**Background**

Shops that weld small steel frames can't find enough welders. They need a six-axis arc welding robot arm on a riser, with its wire feeder and torch, for gas-shielded wire welding. It works among clamps and fixtures, where a hanging torch cable catches and wears out.

**Goals**

- Carry 10 kg at the tool face, torch included, with the wrist centre 1,420 mm from the waist axis.
- Travel: waist 300° in all, forearm roll ±170°, wrist bend ±120°, tool twist ±240°.
- Speed: 170°/s at waist, shoulder and elbow, 350°/s in roll and bend, 500°/s in twist, also when axes move together.
- Hold 20 N·m about roll and bend, and 10 N·m about twist.
- Return to a taught point within ±0.1 mm.
- Weld at 250 A, 60 % duty.
- Stay put when power fails.
- Let a worn torch cable be changed in the cell without draining a gearbox.

**Constraints**

- 3,000 a year, at a works cost of about EUR 14,000 complete.
- At most 150 kg for the bare arm, and 250 kg with riser, feeder and torch.
- Cell floor: M20 anchors on a 430 mm square, footing within 600 mm square. The arm's foot stands 390 mm above the floor. The arm must also fit existing tables with four M16 on a 250 mm square.
- Tool face: 63 mm pilot, eight M4 and one 4 mm pin on a 56 mm circle.
- Torch cable: 32 mm across, bent on no less than 50 mm.
- Supply from the existing 200 V servo cabinet, by one plug at the rear of the foot.
- Spatter, dust, 0 to 45 °C. Welding potential must stay off the arm's structure.

# The design

**What the reach costs at the shoulder**

I start with the reach. A shoulder set 150 mm forward, a 600 mm lower arm, and a 640 mm forearm that runs 200 mm above the elbow give 150 + 600 + √(640² + 200²) = 1,420 mm. The 200 mm step adds only 30 mm of reach. It lifts the roll axis over the elbow drive, so a feeder behind the elbow can push the wire straight into the forearm.

The worst static case is the arm stretched level. The load at the tool face alone asks 10 × 9.81 × 1.37 = 134 N·m at the shoulder. With my mass estimates for the links, the feeder, and a full 10 kg on top of the torch, it comes to about 496 N·m. A cycloidal reducer rated at 500 N·m, 1,250 at its peak, leaves 4 N·m over that estimate. A balancer would give margin, but it adds mass, cost and upkeep, so I leave it out and save weight at the far end instead: the twist axis gets an aluminium housing and cap.

The shoulder motor gives 8 × 120 = 960 N·m before losses, so the reducer sets the limit. Its 12 N·m brake holds 1,440 N·m. At the elbow the load asks 10 × 9.81 × 0.77 = 76 N·m, and forearm (11 kg at 0.35 m) and head (3 kg at 0.65 m) add about 57. The reducer there is rated at 245. The waist carries no gravity load. I estimate about 65 kg·m² with the arm stretched, so its 1,225 N·m peak reaches 210°/s in roughly 0.2 s, rotor aside.

These three reducers have their own angular bearings, which carry the links. The shoulder's case is screwed to the lower arm by sixteen M6 on a 152 mm circle. At the peak each must hold 1,250 / (16 × 0.076) = 1.03 kN by friction, and 10 kN of preload at 0.15 gives 1.5.

**Keeping the middle of waist, roll and twist free**

A waist motor on the axis would be simplest, but then the harness has to wind round the outside through 340°. I stand the motor beside the axis and drive a hollow reducer through 24 and 78 teeth. The harness rises through a fixed tube of 52 mm bore.

The torch cable is the harder case. Laid over the forearm, it wraps at ±170° of roll and catches on clamps, so it goes through the roll joint. The usual way to drive bend and twist is with nested tubes from motors at the elbow. Round a 40 mm cable guide, two tubes with 4 mm walls and 2 mm gaps come to 64 mm, which would fit. But each tube needs large thin bearings and gears round the cable, and roll would turn both. I put two 60 mm motors lengthwise in the forearm instead, one behind the other, beside the cable channel. Beside the torch cable, only their wiring then has to cross the roll joint. It twists in the ring between an acetal liner and the guide tube, a little over 13 mm wide at its narrowest.

A 60 mm motor gives 0.65 N·m. Roll has an 18:70 spur pair and an 18:1 hypoid set, 70:1 in all: 45.5 N·m before losses, rated at 32. Bend has two 18:28 pairs and a 30:1 hypoid set, 72.6:1, rated at 30. Twist has a 20:26 pair, a hypoid set and a mitre pair, 39:1, rated at 15.9. Crossed roller bearings carry all three axes. Bend's ring gear is screwed on with eight M4, and two 4 mm dowels on the same 32 mm circle take its torque. At the 85 N·m peak each carries 85 / (2 × 0.016) = 2.7 kN, or 211 MPa in shear with no help from friction. The pins drawn, to ISO 2338, are unhardened; hardened ones have to be worked out for this load.

The wrist stands on one side only, which leaves the cable in the open between forearm and head. There it enters a fixed, anodised bell mouth that reaches into the turning flange. The bell's 34 mm curve plus half the cable bends it on 50 mm for the first 45°. At the torch the cable ends in a rotary connector, so twist doesn't wind it up. Its six 10 mm² ropes share 250 × √0.6 = 194 A, or 32 A each.

The feeder's drive and the conductor in the torch neck are live. The feeder stands on an acetal plate, with its screws in insulating bushes, and the neck is held between a phenolic bush and collar.

**Iron, aluminium and a stiff riser**

The links are bowed, hollow and full of bosses. Milling them from solid at 3,000 a year would break the cost aim, so they are sand castings, machined where they mate. Every casting that moves is A356. The base stands still, so it can be iron. The side cover and wrist cover are plain shapes that leave a metal mould easily, and are gravity die-cast. Plates and brackets are laser-cut; hubs, sleeves and flanges are turned. One pinion serves the roll and bend motors, and one wheel serves two places in the bend drive; twist has a faster pair of its own. Those spur gears are case-hardened and ground. The hypoid and mitre sets are bought as lapped pairs and set with shims.

The riser is a welded 350 mm square tube with 8 mm walls. Under 1,250 N·m its 352 mm of length tilts by about 0.00001 rad, which is 0.014 mm at full reach. A 200 mm tube of the same wall would sway 0.08 mm each time the arm brakes that hard. The top is faced after welding.

**Putting it together**

The waist tube and reducer go on the base, the base on the riser, then the turret. The lower arm comes with both its reducers. Elbow and wrist are built on the bench, where each bend or roll pinion is wound into the teeth of its ring. The main harness is laid into open channels with its plugs on; only its base end, with loose contacts, is fed down the waist tube. The connector panel is wired in front of its window and then screwed on. Every gear room has filling and draining plugs. A new torch cable is fed back from the tool end through bell mouth and guide tube, and no gear room is opened.

**Check against the brief**

- Payload and reach: reach is met at 1,420 mm. Payload isn't shown, as with 496 of 500 N·m on estimated masses there is no real margin. The links must be weighed, and lightened or given a larger shoulder reducer if they ask more.
- Travel: met, with 340°, ±190°, ±140° and ±270°.
- Speed, one axis at a time: met, with 210, 190, 210, 400, 400 and 600°/s. No motor passes its top speed.
- Speed, bend and twist together: met. Bend also turns the twist drive, so with bend's 18 and 28 teeth 6,000 rpm would allow only 771°/s for the sum, where the brief asks 850. The twist drive therefore has a spur pair of its own, with 20 and 26 teeth: at 39:1 it allows 6,000 × 6 / 39 = 923°/s and still holds 19 × 39 / 46.7 = 15.9 N·m. Both axes at their own top speeds would ask 1,000, so the controller limits the sum to 923.
- Wrist torque: met singly, with 32, 30 and 15.9 N·m. Twist's reaction also loads the bend drive: together they ask 20 + 10 = 30 N·m, all of its rating, so its losses must be measured.
- Repeatability: missed in bend and roll by the sums below, and to be tested. The wrist's last gear stages are the weak spot, as no reduction follows them. In bend, 0.02 mm of play along the pinion's thread is 0.02 × 2π / (4.8 × 30) = 0.00087 rad, or 0.35 mm at the contact tip, 404 mm from the axis, unless the load keeps the teeth on one flank. In roll, the same play is 0.02 × 2π / (11 × 18) = 0.00063 rad, or 0.26 mm with the tip swung out square to the forearm. The spur pairs, with 0.12 mm of play each, add 0.12 / 14 × (1 / 30 + 1 / 46.7) × 404 = 0.19 mm in bend and 0.12 / (35 × 18) × 404 = 0.08 mm in roll. In twist, the mitre pair's 0.03 mm at 36 mm radius is 0.07 mm at the tip, 82 mm off the axis, the hypoid set adds as much and the spur pair 0.03, 0.17 mm in all. At the waist the spur pair alone gives 0.12 / (78 × 32.5) × 1,824 = 0.09 mm at full stretch; the reducer's own play has to be asked of its maker. The gears of roll, bend and twist must be made and set with less play, at a higher price; what each stage may keep within ±0.1 mm has to be worked out.
- Welding current: neck and connector are rated at 300 and 350 A, but at what duty has to be confirmed; heating to be tested.
- Holding without power: met by a brake on every motor, with 1,440 N·m for 496 at the shoulder, 535 for 133 at the elbow and at least 50 in the wrist.
- Cable change: met.
- Cable bend: missed. The bell mouth gives 50 mm for 45° but 8 + 16 = 24 mm at its rim, and over the wrist's full travel I estimate that the bend changes as on a 21 mm radius. The cable stays a wearing part, but needs a fuller bell curve and a longer free bow between forearm and bell mouth, which will stand out further among the clamps. Its length has to be worked out for 50 mm over the full travel, and so has its way past the torch, which swings back under the forearm.
- Mass: met on estimates, 130 kg bare and 220 kg complete.
- Floor, table and tool face: met; the footing is 500 mm square.
- Supply: by one 72-contact plug, with a separate earth lead beside it. Its 10 A contacts carry up to 8 A; their derating at 45 °C has to be checked.
- Spatter, dust, temperature and insulation: to be tested. Cold loosens the liner's press fit, so a bead snaps it into the hub.
- Cost: not costed, which must be done before release. Castings, shared gears and three motors of one size serve it.

One more point is open: the waist's stop dog holds the drive's peak torque, with 8.9 kN and 140 MPa in its S355 finger, but its finger bends in an overrun at speed and must then be renewed. Whether it still stops the arm's 440 J has to be worked out, and the finger thickened if not.

The closer teeth, the fuller bell and the longer cable bow are not yet in the model that follows. All hold up its release, as each mends a missed target.

design.py (build123d, millimetres) builds the pieces and their assembly, and ends with product, the parts list, where each made piece names the folder of its shop programs. Its other words: bodies: what moves as one, the first standing still; joins: how the copies of a body hold; joints: a tree, each at 0 in the pose drawn; couples: gears, screws, belts and cables; cables: drawn only; order: each copy with the way it comes from, and how far; show: about six seconds of the product at work; stands: false if it is held, hung or bolted down; mounted: what a wall, door or bench holds; yearly: how many are made in a year; spec: the ratings, loads, sizes and flows of such a product; drives: what moves each axis; tools: tool points with their payload; harnesses: wires and cables with their ends, holds and runs, cut to length; tolerances: datums, sizes and fits that matter, by piece. Part 1 of 6:

FILE: design.py
"""Six-axis hollow-wrist arc welding robot, 10 kg at 1,420 mm, on its riser, with wire feeder and torch.

Each link has a frame of its own, in which its castings are drawn: x forward, y to the left and z up while the
lower arm stands upright and the forearm level. Base and turret count from the middle of the mounting face, the
lower arm from J2, the elbow from J3, the forearm from the J4 line above J3, head and flange from the wrist centre.
Outlines are corners (u, v) or (u, v, radius); turned profiles are (diameter, z) about the piece's own z.
"""

import math
from functools import cache
from typing import NamedTuple

from build123d import *


X, Y, Z = Vector(1, 0, 0), Vector(0, 1, 0), Vector(0, 0, 1)


class Bolts(NamedTuple):
    """A screwed joint. The points lie on the tapped face, and way leads from there to the heads."""

    points: list
    way: Vector
    size: int
    length: float
    grip: float
    sink: float = 0  # depth of the counterbore


class Seat(NamedTuple):
    """A stepped bore: (diameter, depth) from a face that looks along way."""

    at: tuple
    way: Vector
    steps: list
    fits: tuple = ()  # the deeper steps that take a bearing, seal or spigot: like the first, each has a lead-in


class Motor(NamedTuple):
    """An AC servo motor. Stator, brake and cap are depths behind the flange's face; collar and reach lie before it."""

    side: float
    pilot: float
    circle: float
    screw: int
    flange: float
    stator: float
    brake: float
    cap: float
    shaft: float
    collar: float
    reach: float
    end_screw: int
    sealed_plugs: bool = True
    plugs_forward: bool = False
    oil_seal: str = ""  # where its face lies in a gear room


class Reducer(NamedTuple):
    """A two-stage cycloidal reducer. Lengths count from the carrier's mounting face."""

    hub: float
    length: float
    bore: float
    body: float
    flange: float
    pilot: float
    body_from: float
    flange_from: float
    face: float
    crank_circle: float
    planet: float


class Gear(NamedTuple):
    """A spur gear: the teeth run from z = 0 to width, the hub on to length."""

    module: float
    teeth: int
    width: float
    hub: float
    length: float
    bore: float


class Hypoid(NamedTuple):
    """A high-ratio hypoid set: a left-hand thread that lies across the face of its ring, off the ring's axis."""

    starts: int
    teeth: int
    offset: float
    diameter: float
    length: float
    lead: float
    depth: float
    crest: float
    inside: float
    outside: float
    run_out: float  # over this length the thread's root rises to the shank, which has no neck


class Dowels(NamedTuple):
    """A pinned joint. The points lie on the joint's face, and half of each pin on either side of it."""

    points: list
    size: int = 4
    length: float = 10


class Buffer(NamedTuple):
    """A stop: a hardened steel pin, sunk in its casting, with a rubber sleeve on the part that stands out."""

    diameter: float
    height: float
    pin: float
    sunk: float


class Receptacle(NamedTuple):
    """A sealed socket with a four-hole flange: its mouth lies so far below the flange's seat, and its rear so far above."""

    at: Vector
    body: tuple  # length and width, or diameter
    mouth: float
    rear: float
    holes: tuple


class Mark(NamedTuple):
    """An engraved line in a face that looks along way."""

    start: Vector
    end: Vector
    way: Vector


def facing(at, way, x=None):
    """The plane at a point that looks along way."""
    return Plane(Vector(at), x_dir=Vector(x) if x is not None else Y if abs(way.X) > 0.9 else X, z_dir=way)


def polar(radius, angle):
    return radius * math.cos(math.radians(angle)), radius * math.sin(math.radians(angle))


def circle_of(at, way, diameter, count, first=0.0, step=None):
    return [facing(at, way).from_local_coords(polar(diameter / 2, first + k * (step or 360 / count))) for k in range(count)]


def grid(xs, ys, zs):
    return [Vector(x, y, z) for x in xs for y in ys for z in zs]


def oblong(u0, u1, v0, v1, radius=0):
    return [(u0, v0, radius), (u1, v0, radius), (u1, v1, radius), (u0, v1, radius)]


def octagon(flats, radius=0, u=0, v=0):
    return [(u + a, v + b, radius) for a, b in (polar(flats / 2 / math.cos(math.pi / 8), 22.5 + 45 * k) for k in range(8))]


def mirrored(half):
    """An outline that is symmetric about v = 0, from its upper half."""
    return half + [(c[0], -c[1], *c[2:]) for c in half[::-1]]


def gland(name, face):
    """The step of a bore in which an O-ring lies under a face at that depth."""
    bore, cord = O_RINGS[name]
    return bore + 2 * cord, face + SQUEEZED * cord


def centre_distance(a, b):
    return a.module * (a.teeth + b.teeth) / 2


def socketed(stop, at, way, size, length):
    """The bore that takes a stop's pin, and the screw that keeps it there."""
    return Seat(at, way, [(stop.pin, stop.sunk)]), Bolts([Vector(at) - way * stop.sunk], way, size, length, stop.sunk + stop.height - size)


def flange_holes(socket):
    return grid(*[(-pitch / 2, pitch / 2) for pitch in socket.holes], [0])


def zero_mark(seat, inside, outside):
    """The line beside a reducer that meets the one on its case when the axis stands at zero."""
    return Mark(*[circle_of(seat.at, seat.way, diameter, 1, ZERO_ANGLE)[0] for diameter in (inside, outside)], seat.way)


# ---------------------------------------------------------------- Axes
RISER_HEIGHT = 390
SHOULDER_OFFSET, SHOULDER_HEIGHT = 150, 450
LOWER_ARM_LENGTH = 600
ELBOW_OFFSET = 200
FOREARM_LENGTH = 640
FLANGE_DISTANCE = 100
POSE = {"J1": -66, "J2": -28, "J3": 26, "J4": 0, "J5": 49, "J6": 0}
TRAVEL = {"J1": (-170, 170), "J2": (-90, 160), "J3": (-190, 85), "J4": (-190, 190), "J5": (-140, 140), "J6": (-270, 270)}

BASE = Pos(0, 0, RISER_HEIGHT)
TURRET = BASE * Rot(0, 0, POSE["J1"])
ARM = TURRET * Pos(SHOULDER_OFFSET, 0, SHOULDER_HEIGHT) * Rot(0, POSE["J2"], 0)
ELBOW = ARM * Pos(0, 0, LOWER_ARM_LENGTH) * Rot(0, POSE["J3"], 0)
FOREARM = ELBOW * Pos(0, 0, ELBOW_OFFSET) * Rot(POSE["J4"], 0, 0)
HEAD = FOREARM * Pos(FOREARM_LENGTH, 0, 0) * Rot(0, POSE["J5"], 0)
FLANGE = HEAD * Rot(POSE["J6"], 0, 0)

# ---------------------------------------------------------------- Standards
PITCH = {3: 0.5, 4: 0.7, 5: 0.8, 6: 1, 8: 1.25, 10: 1.5, 12: 1, 16: 2}  # ISO 261; M12 is the fine thread of lock nuts and torch
CLEARANCE = {3: 3.4, 4: 4.5, 5: 5.5, 6: 6.6, 8: 9, 10: 11, 16: 18}  # ISO 273
CAP_HEAD = {3: 5.5, 4: 7, 5: 8.5, 6: 10, 8: 13, 10: 16, 16: 24}  # ISO 4762
COUNTERBORE = {3: 6.5, 4: 8, 5: 9.5, 6: 11, 8: 14.5, 10: 18}
PORT_BOSS, SPOT_FACE, SPOT_DEPTH = {6: 14, 8: 18, 10: 20}, {6: 16, 8: 20, 10: 22}, 1.5  # a plug seals on the faced top of a boss, or on a face sunk in the cast skin
KEYS = {8: (2, 1), 14: (5, 2.3), 15: (5, 2.3), 18: (6, 2.8), 19: (6, 2.8), 54: (4, 1.8)}  # width, depth in the hub: DIN 6885, but for the light key of the hollow flange
WASHERS = {3: 0.8, 5: 1.6, 6: 2}  # thickness of a captive washer
END_SCREWS = {  # size, length, diameter and thickness of the washer
    "J1 pinion screw": (6, 35, 26, WASHERS[6]), "J6 ring screw": (5, 12, 20, WASHERS[5]), "Pinion screw": (3, 6, 11, WASHERS[3]), "Wheel screw": (3, 6, 11, WASHERS[3]),
    "J4 wheel screw": (5, 14, 24, 3.5),  # at 6 N m it clamps the pinion's bearings and carries the hypoid's thrust
}
LEAD_IN = 0.5
EDGE_BREAK = 0.3  # on the cut edges that a hand meets, where a piece is too large to tumble
SMALL_BLEND, BLEND, LARGE_BLEND = 2, 4, 6
SLIP, WIDE_SLIP = 0.04, 0.14  # come off a spigot
TIGHT = 0.01  # M7: comes off the seat of a bearing ring that nothing clamps
DOWEL_POSITION, LINK_POSITION, PILOT_POSITION = 0.016, 0.02, 0.025  # zones of the axes: of a dowel hole in a small piece, of one in a link, of a pilot beside it
BACKLASH = 0.06  # comes off each spur gear's teeth
ZERO_ANGLE, MARK_DEPTH = 135, 0.8  # the zero marks are V-grooves of 90 degrees
SHEET, BRACKET_SHEET, HEAVY_SHEET = 1.5, 3, 4
SHIM = 0.5  # nominal: picked from 0.3 to 0.7 to set a gear's tooth contact and backlash
NIP = 0.1  # a bearing stands so far out of its seat, so that its clamp bears on it
GASKET = 0.5
SQUEEZED = 0.8  # of its cord: the room that an O-ring is left
BONDED_SEALS = {5: (5.7, 10, 1), 6: (6.7, 11, 1), 10: (10.7, 16, 1.5)}  # bore, outside, thickness
SERRATED_WASHERS = {5: (5.3, 10, 0.6), 6: (6.4, 11, 0.7)}  # DIN 6798 A, pressed flat
O_RINGS = {"Waist tube": (60, 2.5), "J1 motor": (105, 2.5), "J2 carrier": (40, 2), "J3 carrier": (31, 2), "Wrist motor": (47, 1.5)}  # bore, cord

# ---------------------------------------------------------------- Bought drives
LARGE_MOTOR = Motor(130, 110, 145, 8, 12, 108, 144, 188, 19, 8, 55, 6)
WAIST_MOTOR = LARGE_MOTOR._replace(oil_seal="J1 motor")
ELBOW_MOTOR = Motor(90, 80, 100, 6, 10, 128, 162, 195, 14, 8, 32, 5)
WRIST_MOTOR = Motor(60, 50, 70, 4, 6, 48, 68, 92, 8, 4, 24, 3, False, oil_seal="motor")  # in the closed forearm
ROLL_MOTOR = WRIST_MOTOR._replace(sealed_plugs=True)  # in the open under the elbow
BEND_MOTOR = WRIST_MOTOR._replace(plugs_forward=True)  # its cables leave toward the shaft
MOTOR_PILOT = 3
J1_REDUCER = Reducer(170, 56, 64, 222, 222, 182, 6, 30, 59, 124, 44)
J2_REDUCER = Reducer(118, 53, 33, 140, 165, 140, 10, 36, 49, 70, 50)
J3_REDUCER = Reducer(94, 50, 25, 113, 133, 113, 10, 34, 46, 56, 39)
REDUCER_PILOT, CARRIER_PILOT = 6, 4
DISCS_FROM, DISC_WIDTH, DISC_GAP, RING_PINS, CRANK_JOURNAL, CRANK_CAM = 23, 8, 1, 40, 12, 18
J2_INPUT_GEAR, J3_INPUT_GEAR = (30, 19, 97), (22, 16, 92)  # hub, over the teeth, end
BEARINGS = {  # bore, outside, width
    "waist": (70, 90, 10), "J4": (90, 115, 13), "J4 pinion": (25, 47, 12), "drive shaft": (8, 19, 6),
    "wrist pinion": (12, 28, 8), "J5": (40, 65, 10), "cross shaft": (15, 32, 9), "J6": (60, 76, 8),
}
SEALS = {  # shaft, housing, width: DIN 3760 up to J3, slim series beyond
    "J1": (60, 80, 8), "J2": (30, 47, 7), "J3": (22, 35, 7), "J4": (100, 115, 9), "J5": (50, 60, 5), "J6 rear": (50, 58, 4), "J6 front": (65, 75, 6),
    "J1 motor": (23, 35, 3), "motor": (12, 19, 3), "drive shaft": (10, 16, 4),
}

# ---------------------------------------------------------------- Gears
J1_PINION = Gear(2, 24, 16, 32, 66, 19)
CENTRE_GEAR = Gear(2, 78, 12, 78, 38, 64)
MOTOR_PINION = Gear(1, 18, 11, 14, 21, 8)
SHAFT_PINION = MOTOR_PINION._replace(hub=12, length=16)
J4_WHEEL = Gear(1, 70, 9, 31, 20, 18)
WRIST_WHEEL = Gear(1, 28, 9, 14, 19, 8)
TWIST_PINION, TWIST_WHEEL = MOTOR_PINION._replace(teeth=20), WRIST_WHEEL._replace(teeth=26)  # on the same centres, but faster, as bend also turns this drive
J1_RATIO, J2_RATIO, J3_RATIO = 32.5, 120, 107
J4_HYPOID = Hypoid(2, 36, 20, 18, 20, 11, 3.25, 1.4, 106, 126, 6)
WRIST_HYPOID = Hypoid(1, 30, 18, 16, 19.5, 4.8, 2.25, 1.4, 58, 78, 5)
FLANK_SLOPE, ROOT_ROOM, HYPOID_PLAY = math.tan(math.radians(20)), 0.25, 0.02
MITRE_MODULE, MITRE_TEETH, MITRE_FACE, MITRE_BACK = 2, 36, 7, 40.5
MITRE_PLAY = 0.03  # of the pair, which no reduction follows; both gears are shimmed to it

# ---------------------------------------------------------------- Riser
RISER_TOP, RISER_FOOT, RISER_PLATE = 400, 500, 20
RISER_SKIM = 2  # faced off the top after welding
RISER_COLUMN, RISER_WALL, RISER_CORNER = 350, 8, 20  # EN 10219
RISER_TOP_HOLE, RISER_FOOT_HOLE = 150, 280
RISER_ANCHORS, RISER_ANCHOR_HOLE = grid((-215, 215), (-215, 215), [0]), 22

# ---------------------------------------------------------------- Base
BASE_FOOT, BASE_FOOT_HEIGHT, BASE_TOP = 283, 18, 222
BASE_WALL, BASE_CEILING = 7, 196
BASE_SECTIONS = [(BASE_FOOT_HEIGHT - 2, -116, 136, 122, 20, 55), (BASE_TOP - 2, -114, 118, 114, 20, 50)]  # z, rear, front, half width, rear and front radius
BASE_BOLTS = Bolts(grid((-125, 125), (-125, 125), [0]), Z, 16, 40, BASE_FOOT_HEIGHT + 3)
BASE_DOWELS = Dowels(grid([0], (-131, 131), [0]), 8, 24)
J1_AT = facing((0, 0, BASE_TOP - CARRIER_PILOT), Z)
WAIST_TUBE_AT = J1_AT.offset(-11)
WAIST_TUBE = [(59, 0), (90 - SLIP, 0), (90 - SLIP, 5), (63.8, 5), (63.8, 23), (60, 23), (60, 132.5), (52, 132.5), (52, 24), (53, 14), (55.5, 6)]  # its mouth is flared for the harness
WAIST_TUBE_EDGE = 1
WAIST_TUBE_GROOVE = (60, 15.3, 18.7)  # floor and sides, to ISO 3601-2
BASE_SEAT = Seat((0, 0, BASE_TOP), Z, [(J1_REDUCER.hub, CARRIER_PILOT), (90, 15), (64, BASE_TOP - BASE_CEILING + 1)], fits=(1,))
WAIST_TUBE_BOLTS = Bolts(circle_of(WAIST_TUBE_AT.origin, Z, 76, 4, 45), Z, 4, 14, 5)
J1_CARRIER_BOLTS = Bolts(circle_of(J1_AT.origin, -Z, 136, 9), -Z, 10, 35, 20, 3)
J1_DRAIN_AT, J1_DRAIN, J1_DRAIN_DEPTH = Vector(-9, 51, J1_AT.origin.Z), 6, 11  # old grease leaves through the carrier
J1_OUTLET_PLUG, J1_OUTLET_HOLE = Bolts([Vector(J1_DRAIN_AT.X, 118, J1_DRAIN_AT.Z - J1_DRAIN_DEPTH)], Y, 8, 8, 0), 67
PANEL_FACE, PANEL, PANEL_WINDOW = -120, oblong(-86, 86, 42, 206, 8), oblong(-68, 68, 60, 188, 8)
PANEL_BOLTS = Bolts(grid([PANEL_FACE], (-77, 77), (52, 124, 196)), -X, 5, 12, HEAVY_SHEET)
SOCKET_AT = facing((PANEL_FACE - HEAVY_SHEET, -36, 122), -X, Z)
SOCKET, SOCKET_CUT_OUT, SOCKET_INSERT, SOCKET_HEIGHT, HOOD_HEIGHT = (93, 43), (82, 35), 10, 22, 48  # size 16B of the heavy-duty series
HOOD_GLANDS, GLAND_HEIGHT = (-20, 20), 28
SOCKET_BOLTS = Bolts([SOCKET_AT.from_local_coords(p) for p in grid((-51.5, 51.5), (-16, 16), [0])], -X, 4, 8, 4)
BATTERY_AT = facing((PANEL_FACE - HEAVY_SHEET, 32, 124), -X, Z)
BATTERY_BOX, BATTERY_DEPTH = (110, 60), 30  # four IEC R14 cells, 26.2 x 50, side by side
BATTERY_BOLTS = Bolts([BATTERY_AT.from_local_coords(p) for p in grid((-61, 61), [0], [0])], -X, 4, 8, 4)
BOARD, BOARD_THICKNESS, BOARD_HOLES = (64, 44), 1.6, grid((-27, 27), (-17, 17), [0])
BOARD_AT = facing(BATTERY_AT.origin + X * (BATTERY_DEPTH + 6), X, Z)
BOARD_BOLTS = Bolts([BOARD_AT.from_local_coords(p) for p in BOARD_HOLES], X, 3, 8, BOARD_THICKNESS)
EARTH_BOLT = Bolts([Vector(PANEL_FACE, -80, 30)], -X, 6, 10, 1)
BASE_BRACKET, BASE_BRACKET_SPAN = [(34, BASE_CEILING - 2), (61, BASE_CEILING - 2), (61, 78)], (-96, -53)  # middle of the sheet; tapped, so that its clip is closed through the panel's window
BASE_BRACKET_BOLTS = Bolts(grid([42], (-88, -74), [BASE_CEILING]), -Z, 5, 12, HEAVY_SHEET)
J1_STOP_RADIUS, J1_BUFFER = 138, Buffer(26, 20, 20, 35)
J1_BUFFER_SEAT, J1_BUFFER_BOLT = socketed(J1_BUFFER, (J1_STOP_RADIUS, 0, BASE_TOP), Z, 8, 60)
J1_STOP_BOSS, J1_STOP_BOSS_PLAN = [(106, 140), (120, 140), (165, 180), (165, BASE_TOP), (106, BASE_TOP)], oblong(80, 158, -25, 25, 16)

# ---------------------------------------------------------------- Turret
TURRET_FACE, TURRET_TOP = J1_AT.origin.Z + J1_REDUCER.face, 340
TURRET_DRUM = [(0, TURRET_FACE), (236, TURRET_FACE), (252, 285, 6), (252, 323, 12), (110, TURRET_TOP), (0, TURRET_TOP)]
TURRET_WALL = [(64, TURRET_FACE + 2), (150, TURRET_FACE + 2, 14), (232, 396, 20), (232, 514, 14), (204, 543, 14), (100, 543, 20), (64, 505, 30)]
TURRET_HOOD = [(-27, TURRET_FACE + 2), (88, TURRET_FACE + 2), (88, 318, 10), (48, 385, 60), (38, 440, 100), (38, 543), (-27, 543)]
TURRET_HOOD_ROOM = [(30, 343, 8), (54, 343, 10), (94, 322, 12), (166, 322, 12), (222, 400, 12), (222, 510, 8), (202, 531, 8), (30, 531, 12)]
SHOULDER_WALL, J2_MOTOR_FACE, J1_MOTOR_FACE = -27, 10, 372
J1_MOTOR_AT = facing((0, centre_distance(J1_PINION, CENTRE_GEAR), J1_MOTOR_FACE), -Z, Y)
J2_MOTOR_AT = facing((SHOULDER_OFFSET, J2_MOTOR_FACE, SHOULDER_HEIGHT), -Y)
J2_AT = facing((SHOULDER_OFFSET, SHOULDER_WALL + CARRIER_PILOT, SHOULDER_HEIGHT), -Y)
WAIST_SEAT = Seat((0, 0, TURRET_FACE), -Z, [(J1_REDUCER.pilot, 8), (166, 38), (90 - TIGHT, 48), (85, 50), (76, 56)], fits=(2,))  # the shoulder bears on the outer ring alone
WAIST_SEAL_SEAT = Seat((0, 0, TURRET_TOP), Z, [(80, 9)])
J1_MOTOR_SEAT = Seat(J1_MOTOR_AT.origin, Z, [gland("J1 motor", MOTOR_PILOT)])
J1_PINION_ROOM = [(0, -1), (100, -1), (100, 8), (56, 24), (56, 85), (0, 85)]  # cored
J1_GREASE_PLUGS, J1_GREASE_HOLE = Bolts([Vector(-70, 0, TURRET_TOP + 1), Vector(48, -52, TURRET_TOP + 1)], Z, 10, 8, 0), 28  # inlet and vent
J2_CARRIER_SEAT = Seat((SHOULDER_OFFSET, SHOULDER_WALL, SHOULDER_HEIGHT), -Y, [(J2_REDUCER.hub, CARRIER_PILOT), gland("J2 carrier", CARRIER_PILOT)])
J2_MOTOR_SEAT = Seat(J2_MOTOR_AT.origin, Y, [(LARGE_MOTOR.pilot, 5), (47, 20), (36, 34)], fits=(1,))
J1_CASE_BOLTS = Bolts(circle_of((0, 0, TURRET_FACE), Z, 204, 8, 22.5), Z, 10, 45, 28, 70)
J1_MOTOR_BOLTS = Bolts(circle_of(J1_MOTOR_AT.origin, Z, LARGE_MOTOR.circle, 4, 45), Z, 8, 25, LARGE_MOTOR.flange)
J2_CARRIER_BOLTS = Bolts(circle_of(J2_AT.origin, Y, 84, 9), Y, 10, 30, 17, 12)
J2_MOTOR_BOLTS = Bolts(circle_of(J2_MOTOR_AT.origin, Y, LARGE_MOTOR.circle, 4, 45), Y, 8, 25, LARGE_MOTOR.flange)
J2_OUTLET_PLUG, J2_OUTLET_HOLE = Bolts([Vector(62, -15, SHOULDER_HEIGHT)], -X, 8, 8, 0), 72  # on the carrier's side of the reducer
J2_STOP_RADIUS, J2_STOP_ANGLE, J2_LUG_ANGLES, J2_LUG, J2_LUG_FACE = 110, 245, (67, 133), 32, -46  # angles from +x toward +z
J2_BUFFER = Buffer(36, 35, 30, 25)
J2_BUFFER_SEAT, J2_BUFFER_BOLT = socketed(J2_BUFFER, circle_of(J2_CARRIER_SEAT.at, -Y, 2 * J2_STOP_RADIUS, 1, J2_STOP_ANGLE)[0], -Y, 10, 65)
DOG_FACE, DOG_THICKNESS = -128, 20  # its finger bends in an overrun at speed, and is then renewed
DOG = [(-9, 228, 2), (9, 228, 2), (9, 245, 5), (57, 284, 6), (57, 314, 5), (-57, 314, 5), (-57, 284, 6), (-9, 245, 5)]
DOG_BOLTS = Bolts(grid([DOG_FACE], (-18, 18), [300]), -X, 10, 40, DOG_THICKNESS)
DOG_DOWELS = Dowels(grid([DOG_FACE], (-44, 44), [300]), 12, 40)
EYE_BOLT = (25, 8, 45, 25)  # DIN 580: collar, its height, outside and inside of the ring
EYE_BOLTS = Bolts([Vector(175, -6, 543), Vector(-98, 0, 338)], Z, 10, 17, 0)  # the folded arm is slung between them
GUARD_FACE, GUARD_SPAN, GUARD_CORNER = J1_MOTOR_AT.origin.Y - (LARGE_MOTOR.side - 1) / 2, (432, 512), (-92, -140, 474)  # its top edge falls between these x to this z
GUARD = [(12, GUARD_FACE - HEAVY_SHEET / 2), (-162, GUARD_FACE - HEAVY_SHEET / 2), (-162, 140)]  # middle of the sheet
GUARD_BOLTS = Bolts(grid([0], [GUARD_FACE], (442, 468)), -Y, 5, 10, HEAVY_SHEET)
WAIST_PAD, WAIST_PAD_TOP = oblong(-22, 32, -60, -43, 4), TURRET_TOP + 3  # faced, so that the bracket passes 3.5 over the standing waist tube
WAIST_BRACKET, WAIST_BRACKET_SPAN = [(-59, WAIST_PAD_TOP + 1.5), (-15.5, WAIST_PAD_TOP + 1.5), (-15.5, 376)], (-22, 32)  # middle of the sheet
WAIST_BRACKET_BOLTS = Bolts(grid((-12, 12), [-51], [WAIST_PAD_TOP]), Z, 5, 12, BRACKET_SHEET)
TURRET_CLIP_BOSS = Vector(-58, -96, 329)
J1_MARK, J2_MARK = zero_mark(BASE_SEAT, 224, 256), zero_mark(J2_CARRIER_SEAT, 142, 166)

# ---------------------------------------------------------------- Lower arm
ARM_J2_FACE, ARM_J3_FACE, ARM_WALL = J2_AT.origin.Y - J2_REDUCER.face, -100, 7
ARM_J2_BOSS, ARM_J3_BOSS = 84, 68  # radii
ARM_FRONT = [(50, 225, 900), (34, 490, 250)]  # x, z, radius; from boss to boss
ARM_REAR = [(-66, 200, 900)]
ARM_ELEVATION = [(-75, -90), (-75, 95, 160), (-101, 215, 300), (-103, 680), (-128, 680), (-148, 625, 60), (-170, 520, 200), (-170, 180, 250), (-142, 40, 120), (-142, -90)]  # y, z
ARM_OUTER_EDGE, ARM_INNER_EDGE = 14, 5
ARM_CHANNEL, ARM_CHANNEL_FLOOR = (-47, 11), -146
ARM_ROOM, ARM_CORE_HOLES, ARM_CORE_HOLE = (86, 528), grid([-14], [-103], (230, 335, 440)), 44
ARM_J2_SEAT = Seat((0, ARM_J2_FACE, 0), Y, [(J2_REDUCER.pilot, 7)])
ARM_J3_SEAT = Seat((0, ARM_J3_FACE, LOWER_ARM_LENGTH), Y, [(J3_REDUCER.pilot, 7)])
J2_CASE_BOLTS = Bolts(circle_of(ARM_J2_SEAT.at, Y, 152, 16, 11.25), Y, 6, 25, J2_REDUCER.face - J2_REDUCER.flange_from)
J3_CASE_BOLTS = Bolts(circle_of(ARM_J3_SEAT.at, Y, 123, 16, 11.25), Y, 5, 20, J3_REDUCER.face - J3_REDUCER.flange_from)
J3_STOP_RADIUS, J3_BUFFER, J3_STOP_BOSS = 82, Buffer(26, 20, 20, 20), 38
J3_BUFFER_SEAT, J3_BUFFER_BOLT = socketed(J3_BUFFER, (0, ARM_J3_FACE, LOWER_ARM_LENGTH - J3_STOP_RADIUS), Y, 8, 45)
J2_GREASE_PLUGS = Bolts([Vector(46, -144, 2), Vector(36, -144, -30), Vector(-24, -144, 2)], -Y, 10, 8, 0)
J3_GREASE_PLUG, J3_GREASE_HOLE = Bolts([Vector(-70, -118, LOWER_ARM_LENGTH)], -X, 10, 8, 0), 30
ARM_COVER_FACE, ARM_COVER_SPAN = -181, (150, 572)
ARM_COVER = [(-55, -171.5), (-55, ARM_COVER_FACE - SHEET / 2), (19, ARM_COVER_FACE - SHEET / 2), (19, -171.5)]  # middle of the sheet
ARM_COVER_BOLTS = Bolts(grid((-44, 8), [ARM_COVER_FACE], (236, 548)), -Y, 6, 12, SHEET)
ARM_COVER_HOLES = ARM_COVER_BOLTS._replace(points=ARM_COVER_BOLTS.points + grid((-34, -2), [ARM_COVER_FACE], (208, 490)))  # four more, for the user's cable ties
ARM_COVER_SLOTS, ARM_COVER_SLOT = grid([-18], [ARM_COVER_FACE], (172, 272)), (38, 3)  # for the user's straps
ARM_PAD, ARM_PAD_FACE = oblong(-124, -96, 82, 96, 4), 74  # cast on the front, above the J2 boss

# ---------------------------------------------------------------- Elbow
J3_AT = facing((0, ARM_J3_FACE + J3_REDUCER.face, 0), -Y)
ELBOW_WALL, J3_MOTOR_FACE, ELBOW_BOSS = J3_AT.origin.Y - CARRIER_PILOT, -24, 132
J3_MOTOR_AT = facing((0, J3_MOTOR_FACE, 0), -Y)
J3_CARRIER_SEAT = Seat((0, ELBOW_WALL, 0), -Y, [(J3_REDUCER.hub, CARRIER_PILOT), gland("J3 carrier", CARRIER_PILOT)])
J3_MOTOR_SEAT = Seat(J3_MOTOR_AT.origin, Y, [(ELBOW_MOTOR.pilot, 5), (35, 19), (27, 31)], fits=(1,))
J3_CARRIER_BOLTS = Bolts(circle_of(J3_AT.origin, Y, 62, 9), Y, 8, 30, 16, 10)
J3_MOTOR_BOLTS = Bolts(circle_of(J3_MOTOR_AT.origin, Y, ELBOW_MOTOR.circle, 4, 45), Y, 6, 20, ELBOW_MOTOR.flange)
J3_OUTLET_PLUG, J3_OUTLET_HOLE = Bolts([Vector(-68, -47.5, 0)], -X, 8, 8, 0), 57  # on the carrier's side of the reducer
J3_MARK = zero_mark(J3_CARRIER_SEAT, 113, 129)
BARREL_REAR, BARREL_FRONT = 88, 192
BARREL = [(BARREL_REAR, 168), (132, 168), (178, 148), (BARREL_FRONT, 130)]  # x, across flats
GEAR_BOX_FACE, GEAR_BOX_TOP, GEAR_BOX_FRONT, SHELF_TOP = 62, 100, 174, 77
GEAR_BOX = oblong(52, GEAR_BOX_FRONT, -56, 68, 10)
ELBOW_NECK, ELBOW_SHELF = oblong(94, 166, -48, 58, 14), oblong(-50, 70, -56, 60, 10)
ELBOW_WEB = [(-30, -40), (0, -64), (62, -62, 25), (116, 6), (116, 72), (-30, 72)]
ELBOW_APRON = [(20, -58), (116, -58, 6), (116, 66), (20, 66)]
ELBOW_CABLE_WAY = (116, 150, [(-70, 50), (-22, 50), (-22, 125, 14), (-70, 125)])  # from x to x, and its section: the harness is laid in from the side
ELBOW_CABLE_WAY_CORNER = 10  # the forearm's bending moment passes round this channel
CABLE_COVER_FACE, CABLE_COVER = -59, [(100, 6, 4), (112, 0, 4), (148, 46, 4), (148, 90, 4), (87, 90, 4), (87, 58, 4)]
CABLE_COVER_BOLTS = Bolts([Vector(x, CABLE_COVER_FACE, z) for x, z in [(104, 33), (93, 60), (97, 82)]], -Y, 5, 10, SHEET)
J3_LUG_ANGLES = (6, 62)  # from +x toward +z: forward the lug meets its buffer at 87 degrees, before the wrist can reach the turret
J4_PLATE, J4_PLATE_TOP, J4_PLATE_THICKNESS = oblong(54, 172, -22, 66, 8), GEAR_BOX_FACE - GASKET, 6
J4_PINION_AT = facing((130, J4_HYPOID.offset, 71), Z)
J4_MOTOR_AT = facing((J4_PINION_AT.origin.X - centre_distance(MOTOR_PINION, J4_WHEEL), J4_PINION_AT.origin.Y, J4_PLATE_TOP - J4_PLATE_THICKNESS), Z, -X)
J4_PINION = [(0, 1), (18, 1), (18, 20.5), (25, 20.5), (25, 54 + SHIM), (32, 54 + SHIM), (32, 57.5), (19, 61), (0, 61)]
J4_BEARING_X = 161
J4_SEAT = Seat((BARREL_REAR, 0, ELBOW_OFFSET), -X, [(136, J4_BEARING_X + NIP - BARREL_REAR), (115, J4_BEARING_X + 13 - BARREL_REAR), (107, 96)], fits=(1,))
J4_SEAL_SEAT = Seat((BARREL_FRONT, 0, ELBOW_OFFSET), X, [(115, 9.5)])
J4_PINION_SEAT = Seat((*tuple(J4_PINION_AT.origin)[:2], GEAR_BOX_FACE), -Z, [(76, 29 + NIP), (47, 63), (40, 84)], fits=(1,))
J4_MOTOR_PINION_SEAT = Seat((*tuple(J4_MOTOR_AT.origin)[:2], GEAR_BOX_FACE), -Z, [(28, 26)])
J4_CLAMP_AT, J4_CLAMP = facing((J4_BEARING_X, 0, ELBOW_OFFSET), -X), (106, 135, 4)  # bore, outside, thickness
J4_CLAMP_BOLTS = Bolts(circle_of(J4_CLAMP_AT.origin, X, 127, 8, 22.5), X, 4, 30, 25.5, 5.5)
J4_RETAINER_AT, J4_RETAINER = facing(J4_PINION_AT.origin + Z * J4_WHEEL.length, -Z), (42, 68, 3)
J4_RETAINER_BOLTS = Bolts(circle_of(J4_RETAINER_AT.origin, -Z, 58, 4, 45), -Z, 4, 10, J4_RETAINER[2])
J4_PINION_BEARINGS = (20, 42)  # z of their lower faces; they stand back to back
J4_SPACER_FROM = J4_PINION_BEARINGS[0] + BEARINGS["J4 pinion"][2]
J4_SPACER, J4_INNER_SPACER = [oblong(*ring, 0, J4_PINION_BEARINGS[1] - J4_SPACER_FROM) for ring in [(41, 46.8), (25.1, 32)]]  # faced as a pair to set the preload
J4_PLATE_BOLTS = Bolts(grid((88, 164), (-15, 58), [GEAR_BOX_FACE]), -Z, 5, 14, J4_PLATE_THICKNESS + GASKET)
J4_GASKET_WINDOW = [(70, 6, 12), (112, -18, 20), (168, -18, 36), (168, 58, 36), (112, 58, 20), (70, 34, 12)]
J4_DRAIN_PLUG = Bolts([Vector(150, 20, J4_MOTOR_AT.origin.Z)], -Z, 6, 6, 0)
J4_PLATE_DOWELS = Dowels(grid([99], (-14, 58), [GEAR_BOX_FACE]))
J4_MOTOR_SEAT = Seat(J4_MOTOR_AT.origin, -Z, [gland("Wrist motor", MOTOR_PILOT), (44, J4_PLATE_THICKNESS + 1)])
J4_MOTOR_BOLTS = Bolts(circle_of(J4_MOTOR_AT.origin, -Z, WRIST_MOTOR.circle, 4, 45), -Z, 4, 10, WRIST_MOTOR.flange)
J4_COVER_AT = facing((BARREL_REAR - GASKET - 5, 0, ELBOW_OFFSET), X)
J4_COVER = [(104, 0), (160, 0), (160, 5), (136 - WIDE_SLIP, 5), (136 - WIDE_SLIP, 14), (115, 14), (115, 3), (104, 3)]
J4_COVER_BOLTS = Bolts(circle_of(J4_SEAT.at, -X, 148, 8, 22.5), -X, 5, 14, 5 + GASKET)
ELBOW_PAD_TOP, ELBOW_OIL_HOLE = 290, 28
ELBOW_OIL_PLUG = Bolts([Vector(146, 0, ELBOW_PAD_TOP)], Z, 10, 8, 0)
MOTOR_COVER = [(GEAR_BOX_FRONT + BRACKET_SHEET / 2, 74), (GEAR_BOX_FRONT + BRACKET_SHEET / 2, 39), (124, 1), (124, -63), (62, -63)]  # x, z of the middle of the sheet
MOTOR_COVER_SPAN, MOTOR_COVER_CHEEK = (-60, 98), (62, -57, -3)  # cheek: its rear edge, bottom and top
CHEEK_STAND_OFF = 8
MOTOR_COVER_NOTCH = (GEAR_BOX[2][1], 56)  # the lip is cut down to this z beyond this y
MOTOR_COVER_BOLTS = Bolts(grid([GEAR_BOX_FRONT], (-44, -4, 46), [68]), X, 5, 10, BRACKET_SHEET)
FEEDER_BRACKET, FEEDER_BRACKET_THICKNESS = [(-215, -66, 10), (-60, -66, 10), (-45, -52, 10), (46, -52, 8), (46, 56, 8), (-45, 56, 10), (-60, 70, 10), (-215, 70, 10)], 5
FEEDER_BRACKET_WINDOW = oblong(-182, -84, -39, 43, 12)
FEEDER_BRACKET_BOLTS = Bolts(grid((-14, 32), (-38, 42), [SHELF_TOP]), Z, 8, 16, FEEDER_BRACKET_THICKNESS)
FEEDER_MAT, FEEDER_MAT_WINDOW, FEEDER_MAT_THICKNESS = oblong(-222, -42, -73, 77, 10), oblong(-176, -90, -34, 38, 12), 3  # the feeder's drive is at welding potential
FEEDER_FOOT = SHELF_TOP + FEEDER_BRACKET_THICKNESS + FEEDER_MAT_THICKNESS
FEEDER_BUSH, FEEDER_BUSH_HOLE = [(6.2, -10), (8.8, -10), (8.8, -3), (23, -3), (23, 0), (6.2, 0)], 9
FEEDER_WASHER = (6.6, 22, 2)  # ISO 7094: it spreads the screw's 4 kN (5 N m) to 13 MPa on the bush
FEEDER_BOLTS = Bolts(grid((-195, -85), (-50, 54), [FEEDER_FOOT]), -Z, 6, 25, FEEDER_FOOT - SHELF_TOP - FEEDER_BUSH[2][1] + FEEDER_WASHER[2])
FEEDER_SIDE = [(-240, 84, 8), (-22, 104, 8), (-22, 190), (4, 200, 5), (4, 236, 10), (-28, 256, 12), (-238, 258, 12)]
FEEDER_WIDTH, FEEDER_OUTLET, FEEDER_LATCH = (-77, 89), 48, (-166, -140, 112, 152)
FEEDER_DOOR_FACE = -85
FEEDER_DOOR = [(-234, 90), (-72, 105), (-28, 124), (-31, 250), (-232, 251)], [(-227, 96), (-75, 109), (-36, 128), (-41, 212), (-199, 220)]  # its foot and its face, between which it is bevelled
TORCH_JACKET, POWER_BLOCK = 32, 18  # the outlet clamps the torch cable's jacket ahead of the power block
FEEDER_INLETS = {"wire": (Vector(-160, -18, FEEDER_FOOT), 24), "current": (Vector(-128, -10, FEEDER_FOOT), 22), "gas": (Vector(-102, 8, FEEDER_FOOT), 17)}  # place, diameter
FEEDER_SOCKET = Vector(-62, FEEDER_WIDTH[1] + 10, 134)
BARREL_SIDE, PLUG_SHELF = BARREL[0][1] / 2, 203
PLUG_BRACKET, PLUG_BRACKET_SPAN = [(BARREL_SIDE + 1.5, 172), (BARREL_SIDE + 1.5, PLUG_SHELF - 1.5), (128, PLUG_SHELF - 1.5)], (34, 130)  # middle of the sheet
PLUG_BRACKET_BOLTS = Bolts(grid((98, 122), [BARREL_SIDE], [182]), Y, 5, 12, BRACKET_SHEET)
WRIST_SOCKETS = {"power": Receptacle(Vector(96, 109, PLUG_SHELF), (38, 22), 8, 18, (48, 16)), "encoder": Receptacle(Vector(50, 109, PLUG_SHELF), (19,), 10, 20, (20, 20))}
WRIST_SOCKET_BOLTS, SOCKET_PLAY = Bolts([socket.at + p for socket in WRIST_SOCKETS.values() for p in flange_holes(socket)], Z, 3, 8, 3), 0.5

# ---------------------------------------------------------------- Forearm
FOREARM_REAR, FOREARM_FRONT, FOREARM_RIM, PARTITION = 193, 450, -70, (-28, -24)
FOREARM_SECTION = mirrored([(FOREARM_RIM, 55), (-30, 55, 30), (18, 38, 14), (36, 17, 14)])  # y, z
FOREARM_CHANNEL = mirrored([(PARTITION[1], 46, 5), (15, 33, 10), (31, 15, 10)])
FOREARM_PLAN = [(FOREARM_REAR + 4, -54), (226, FOREARM_RIM), (FOREARM_FRONT, FOREARM_RIM), (FOREARM_FRONT, -25), (425, -20, 20), (398, 40), (FOREARM_REAR + 4, 40)]
FOREARM_COLLAR = [(0, 0), (116, 0), (116, 16), (70, 52), (0, 52)]
MOTOR_ROOM = [(208, -34, 6), (232, -50, 6), (432, -50, 4), (432, -39), (460, -39), (460, 39), (432, 39), (432, 50, 4), (232, 50, 6), (208, 34, 6)]
LEAD_HOLE_AT, GROMMET = facing((234, PARTITION[0], -14), Y), (40, 32, 46, 2)  # hole, bore, lips and their thickness
FOREARM_SEAT = Seat((FOREARM_REAR, 0, 0), -X, [(100, 3), (70, 18)], fits=(1,))
J4_HUB_AT = facing((J4_BEARING_X - 4, 0, 0), X)
BEAD_WAY = 71  # the bores that the liner's bead passes or lies in
J4_HUB = [(70, 0), (90, 0), (90, 17), (100 - SLIP, 17), (100 - SLIP, 39), (BEAD_WAY, 39), (BEAD_WAY, 34.5), (70, 34.5)]  # the liner's bead snaps into the recess
J4_RING_AT = facing((J4_BEARING_X, 0, 0), -X)
J4_ROOTS = J4_BEARING_X - J4_PINION_AT.origin.X - J4_HYPOID.diameter / 2 - ROOT_ROOM
J4_RING = [(BEAD_WAY, 4 + SHIM), (90, 4 + SHIM), (90, SHIM), (100, SHIM), (100, 7), (108, 7), (126, 14), (126, J4_ROOTS), (95, J4_ROOTS), (95, 13), (BEAD_WAY, 13)]  # its shim sets the depth of mesh
J4_RING_BOLTS = Bolts(circle_of(J4_HUB_AT.origin, -X, 81, 4), -X, 4, 10, 4.5, 4.5)  # they close ring, shim, bearing and hub while the mesh is set
J4_SLEEVE_AT = J4_RING_AT.offset(13)
J4_SLEEVE = [(BEAD_WAY, 0), (95 - SLIP, 0), (95 - SLIP, 42), (100 - SLIP, 46), (100 - SLIP, 63), (90, 63), (90, 4), (BEAD_WAY, 4)]
# The wrist harness twists in the ring gap, 14 wide, between the liner and the guide tube; the torch cable runs inside the tube.
LINER_BEAD = [(69.8, -47.5), (70.7, -45.5), (70.7, -44.5), (70 - WIDE_SLIP, -43.7)]  # keeps the liner in when the cold has loosened its seat
J4_LINER = [(66.8, -47.5), *LINER_BEAD, (70 - WIDE_SLIP, 9.5), (90.08, 9.5), (90.08, 63), (100, 63), (100, 67), (85, 67, 5), (66.8, 12, 60)]
GUIDE_AT = facing((FOREARM_REAR + FOREARM_SEAT.steps[1][1], 0, 0), X, (0, *polar(1, 160)))
GUIDE_BLEND, GUIDE_CORNER = 0.9, 1.5  # at the root of each wall, and upright in the pockets
GUIDE_TUBE = [(34.2, -157), (37.2, -157, 0.8), (39.8, -15, GUIDE_BLEND), (70.08, -15), (70.08, -1), (69, 0), (39.5, 0), (37, -4, 8)]  # moulded with half a degree of draft, and turned to size on its collar
GUIDE_NOTCH = 24  # leads the harness on to the grommet
GUIDE_POCKETS, GUIDE_WALL, GUIDE_RIBS, MOULD_DRAFT = (41, 66), 1.8, 5, 1  # its collar is cored out between these diameters
J4_HUB_BOLTS = Bolts(circle_of((FOREARM_REAR + 3, 0, 0), -X, 80, 8, 22.5), -X, 5, 60, 52)
J4_MARKS = Mark(*grid([BARREL_FRONT], [0], (ELBOW_OFFSET + 59.5, ELBOW_OFFSET + 63.5)), X), Mark(*grid((196, 206), [0], [FOREARM_COLLAR[1][0] / 2]), Z)  # on elbow and forearm
SIDE_COVER_FACE, SIDE_COVER_WALL = -100, 3.5
SIDE_COVER_ROWS = [(203, 36, 25), (232, 55, 30), (FOREARM_FRONT - 1.7, 55, 30)]  # x, half height, depth
SIDE_COVER_DRAFT, SIDE_COVER_CORE_DRAFT = 0.35, 0.8  # its flanks lean by so much: 2 degrees outside, and 4 inside, where the core runs on into the shut-off
SIDE_COVER_FOAM, FOAM_WIDTH = 3, 5  # squeezed to 2 between the cover's end and the wrist plate
SIDE_COVER_BOLTS = Bolts(grid((250, 303, 364, 417), [FOREARM_RIM], (-49, 49)), -Y, 4, 12, 5, 22)
WRIST_SEAM, WRIST_MESH_ANGLE = 461, 30
WRIST_CENTRES = centre_distance(MOTOR_PINION, WRIST_WHEEL)
PINION_STAGGER = 3  # each pinion lies 2 deep in its own ring's teeth, and 1 clear of the other's
J6_PINION_AT = facing((WRIST_SEAM + 4, -82, -WRIST_HYPOID.offset), X)
J5_PINION_AT = facing(J6_PINION_AT.origin + Vector(0, PINION_STAGGER, 2 * WRIST_HYPOID.offset), X)
MOTOR_LINE, MESH_RISE = J6_PINION_AT.origin.Y + polar(WRIST_CENTRES, WRIST_MESH_ANGLE)[0], polar(WRIST_CENTRES, WRIST_MESH_ANGLE)[1]
J6_MOTOR_AT = facing((FOREARM_FRONT, MOTOR_LINE, MESH_RISE - WRIST_HYPOID.offset), X)
SHAFT_LINE = (MOTOR_LINE + PINION_STAGGER, MESH_RISE + WRIST_HYPOID.offset)
DRIVE_SHAFT_AT = facing((326, *SHAFT_LINE), X)
J5_MOTOR_AT = facing((311, MOTOR_LINE, SHAFT_LINE[1] - math.sqrt(WRIST_CENTRES**2 - PINION_STAGGER**2)), X)
DRIVE_SHAFT = [(0, 1), (8, 1), (8, 25), (10, 25), (10, 129), (8, 129), (8, 150), (0, 150)]
DRIVE_SHAFT_KEYS, SMALL_KEY = (12, 142), (2, 10)  # z of their middles; width and length
GEAR_CASE_SPAN, GEAR_CASE_FOOT = (317, 356.5), PARTITION[0] - 1
GEAR_CASE = [(MOTOR_LINE + u, J5_MOTOR_AT.origin.Z + v, r) for u, v, r in [(-30, -30, 5), (30, -30, 5), (30, 30, 5), (14, 42, 12), (-7, 42, 12), (-17, 30, 3), (-30, 30, 5)]]
GEAR_CASE_SEATS = [Seat((GEAR_CASE_SPAN[0], *SHAFT_LINE), -X, [(32, 24), (19, 34.5), (14, 37)], fits=(1,)), Seat((GEAR_CASE_SPAN[0], MOTOR_LINE, J5_MOTOR_AT.origin.Z), -X, [(23, 25)])]  # this bearing floats by 0.5
GEAR_CASE_SEAL_SEAT = Seat((GEAR_CASE_SPAN[1], *SHAFT_LINE), X, [SEALS["drive shaft"][1:]])
GEAR_CASE_BOLTS = Bolts(grid((328, 346), [GEAR_CASE_FOOT], [-32]), -Y, 5, 16, 8)
GEAR_CASE_FOOT_DOWELS = Dowels(grid([337], [GEAR_CASE_FOOT], (-20, 22)))
GEAR_CASE_DOWELS = Dowels(grid([GEAR_CASE_SPAN[0]], (MOTOR_LINE - 25.5, MOTOR_LINE + 25.5), [J5_MOTOR_AT.origin.Z - 16]))
GEAR_CASE_PLUGS, GEAR_CASE_OIL_HOLE = Bolts(grid([335], [MOTOR_LINE - 30], (3, 22)), -Y, 6, 6, 0), 23  # inlet and outlet
J5_MOTOR_SEAT = Seat(J5_MOTOR_AT.origin, -X, [gland("Wrist motor", MOTOR_PILOT), (44, 7)])
J5_MOTOR_BOLTS = Bolts(circle_of(J5_MOTOR_AT.origin + X * 6, -X, WRIST_MOTOR.circle, 4, 45), -X, 4, 20, 12)

J6_MOTOR_BOLTS = Bolts(circle_of(J6_MOTOR_AT.origin, -X, WRIST_MOTOR.circle, 4, 45), -X, 4, 14, WRIST_MOTOR.flange)
DRIVE_SHAFT_ENDS = [Bolts([Vector(0, 0, DRIVE_SHAFT[k][1])], way, 3, 6, 1.8) for k, way in [(0, -Z), (-1, Z)]]

# ---------------------------------------------------------------- Wrist
WRIST_OUTER, WRIST_INNER, WRIST_NOSE = -102, -48, 102
WRIST_FLANGE = mirrored([(SIDE_COVER_FACE, 35, 10), (-80, 55, 6), (-25, 55, 6)])
WRIST_BEAM = mirrored([(SIDE_COVER_FACE, 33, 10), (-82, 50, 6), (-25, 50, 6)])
WRIST_PLAN = [(WRIST_SEAM, -110), (FOREARM_LENGTH, -110), (FOREARM_LENGTH, WRIST_INNER - 1), (540, WRIST_INNER - 1, 120), (490, -40, 20), (474, -25), (WRIST_SEAM, -25)]
WRIST_COVER_FACE, WRIST_COVER_THICKNESS = WRIST_OUTER - GASKET, 8
WRIST_COVER_TAIL = (566, 18)  # x and half width of its rear edge
WRIST_PLATE_SEATS = [Seat(J6_MOTOR_AT.origin, -X, [gland("Wrist motor", MOTOR_PILOT), (24, 12)]), Seat((FOREARM_FRONT, *SHAFT_LINE), -X, [SEALS["drive shaft"][1:], (14, 6)])]
WRIST_PLATE_BEARING_SEAT = Seat((WRIST_SEAM, *SHAFT_LINE), X, [(19 - TIGHT, 6)])  # this bearing locates the drive shaft
WRIST_BOLTS = Bolts(grid([FOREARM_FRONT], (-63, -48, -33), (-48.5, 48.5)), X, 5, 35, 24)
WRIST_FLUTES, WRIST_FLUTE_FLOOR, WRIST_FLUTE_SPAN = [(-68, -58), (-53, -15)], 43.5, (FOREARM_FRONT + WRIST_BOLTS.grip, 520)
WRIST_DOWELS = Dowels(grid([FOREARM_FRONT], [-40], (-42, 42)))  # longer by the wrist plate, which they pass
WRIST_SEAM_DOWELS = Dowels([p + X * (WRIST_SEAM - FOREARM_FRONT) for p in WRIST_DOWELS.points], length=12)
PINION_NUT = (12, 22, 17, 4)  # KM1: thread, outside, face, width
PINION_BEARINGS = (23.5, 123)  # z of their rear faces
PINION_SHOULDER, SPACER_FROM = PINION_BEARINGS[1] + BEARINGS["wrist pinion"][2], PINION_BEARINGS[0] + BEARINGS["wrist pinion"][2]
WRIST_PINION = [(0, 1), (8, 1), (8, WRIST_WHEEL.length), (12, WRIST_WHEEL.length), (12, PINION_SHOULDER + SHIM), (17, PINION_SHOULDER + SHIM), (17, 133.5), (0, 133.5)]
WRIST_GEAR_FLOOR = J5_PINION_AT.origin.X + PINION_BEARINGS[0]
WRIST_GEAR_DEPTH, PINION_LINES = WRIST_GEAR_FLOOR + NIP - WRIST_SEAM, [(at.origin.Y, at.origin.Z) for at in (J5_PINION_AT, J6_PINION_AT)]
WHEEL_SCREW_RELIEFS, WHEEL_SCREW_RELIEF = [Vector(WRIST_SEAM, *line) for line in PINION_LINES], (8, 1.5)  # diameter and depth: the turning heads clear the wrist plate with any shim
RETAINER_MIDDLE, RETAINER_EARS = J6_PINION_AT.origin.Y + PINION_STAGGER / 2, [(y, math.copysign(37.5, z)) for y, z in PINION_LINES]
WRIST_RETAINER = (23.5, 31, 13, 5)  # bores, across its rings, across its ears, thickness
WRIST_RETAINER_BOLTS = Bolts([Vector(WRIST_GEAR_FLOOR, y, z) for y, z in RETAINER_EARS + [(RETAINER_MIDDLE - 11, 0), (RETAINER_MIDDLE + 11, 0)]], -X, 4, 16, WRIST_RETAINER[3])
WRIST_PINION_SEATS = [Seat((WRIST_SEAM, *line), -X, [(32, WRIST_GEAR_DEPTH), (28, J5_PINION_AT.origin.X + PINION_SHOULDER - WRIST_SEAM), (23, 151)], fits=(1,)) for line in PINION_LINES]
WRIST_GEAR_SEATS = [Seat((WRIST_SEAM, *line), -X, [(d, WRIST_GEAR_DEPTH)]) for d, lines in
                    [(23, [SHAFT_LINE]), (24, [(MOTOR_LINE, J6_MOTOR_AT.origin.Z)]), (32, [(RETAINER_MIDDLE, 0)]), (14, RETAINER_EARS)] for line in lines]
WRIST_SPACER, WRIST_INNER_SPACER = [oblong(*ring, 0, PINION_BEARINGS[1] - SPACER_FROM) for ring in [(23, 27), (12.5, 17)]]  # faced as a pair to set the preload
J5_SEAT = Seat((FOREARM_LENGTH, WRIST_OUTER, 0), -Y, [(82, 38 + NIP), (65, 48), (60, 55)], fits=(1,))
J5_SEAL_SEAT = Seat((FOREARM_LENGTH, WRIST_INNER, 0), Y, [(60, 6)])  # the same bore, as its seal enters it
J5_CLAMP_AT, J5_CLAMP = facing((FOREARM_LENGTH, -64, 0), -Y), (59, 81.5, 3)
J5_CLAMP_BOLTS = Bolts(circle_of(J5_CLAMP_AT.origin, Y, 73, 8, 22.5), Y, 3, 12, 9.3, 6.7)  # their tips stay inside the clamp ring, clear of the gear
WRIST_COVER_BOLTS = Bolts(circle_of(J5_SEAT.at, -Y, 97, 4, -67.5, 45) + [Vector(x, WRIST_OUTER, z) for x, z in mirrored([(612, 40.5), (595, 30)])], -Y, 4, 10, 3.5 + GASKET, 6)
WRIST_COVER_RECESS = Seat((FOREARM_LENGTH, WRIST_COVER_FACE, 0), Y, [(14, 5)])  # for the screw on the cross shaft
SUPPORT_AT = facing(WRIST_COVER_RECESS.at, Y)
SUPPORT = [(32, 0), (82 - SLIP, 0), (82 - SLIP, 8), (38, 8), (38, 11.5), (32, 11.5)]  # the cross shaft's outer bearing floats in it
SUPPORT_BOLTS = Bolts(circle_of(SUPPORT_AT.origin, -Y, 72, 3, -50, 50) + circle_of(SUPPORT_AT.origin, -Y, 72, 1, 180), -Y, 5, 12, 4, 6)
WRIST_OIL_PLUG = Bolts([Vector(FOREARM_LENGTH + 3, WRIST_COVER_FACE - WRIST_COVER_THICKNESS + SPOT_DEPTH, 28)], -Y, 10, 8, 0)
SUPPORT_OIL_HOLE = Bolts([p + Y * (WRIST_COVER_THICKNESS - SPOT_DEPTH) for p in WRIST_OIL_PLUG.points], Y, WRIST_OIL_PLUG.size, 0, SUPPORT[2][1])
WRIST_DRAIN_PLUG = Bolts([Vector(FOREARM_LENGTH, -84, SPOT_DEPTH - WRIST_NOSE / 2)], -Z, 6, 6, 0)

# ---------------------------------------------------------------- Wrist head and flange
HEAD_FACE, HEAD_REAR, HEAD_FRONT = -43, 17, 58
HEAD_DRUM = [(0, 0), (WRIST_NOSE, 0), (WRIST_NOSE, 13), (82, 19), (0, 19)]
HEAD_GEAR_GROOVE = oblong(55, 77, 10, 15)  # milled in the floor of the gear's room, for its teeth
HEAD_SKIM, HEAD_SKIM_DEPTH = oblong(-23, 54, -62, 62), 2  # milled off the rear, for the bell mouth
HEAD_RING = mirrored([(HEAD_FACE, 40), (-30, 51, 8), (22, 51, 10), (50, 22, 10)])
HEAD_HUB_SEAT = Seat((0, HEAD_FACE, 0), -Y, [(79, 2.5), (77, 12)])
J6_SEAT = Seat((HEAD_FRONT, 0, 0), X, [(77, 29.5), (58, 38), (52, 44)], fits=(1,))
J5_HUB_AT = facing((0, HEAD_FACE + 1.5, 0), -Y)
J5_HUB = [(32 - TIGHT, 0), (79 - SLIP, 0), (79 - SLIP, 1.5), (WRIST_NOSE, 1.5), (WRIST_NOSE, 6), (50, 6), (50, 12.5), (40, 12.5), (40, 22.7), (24, 22.7), (24, 10), (28, 10), (28, 9), (32 - TIGHT, 9)]
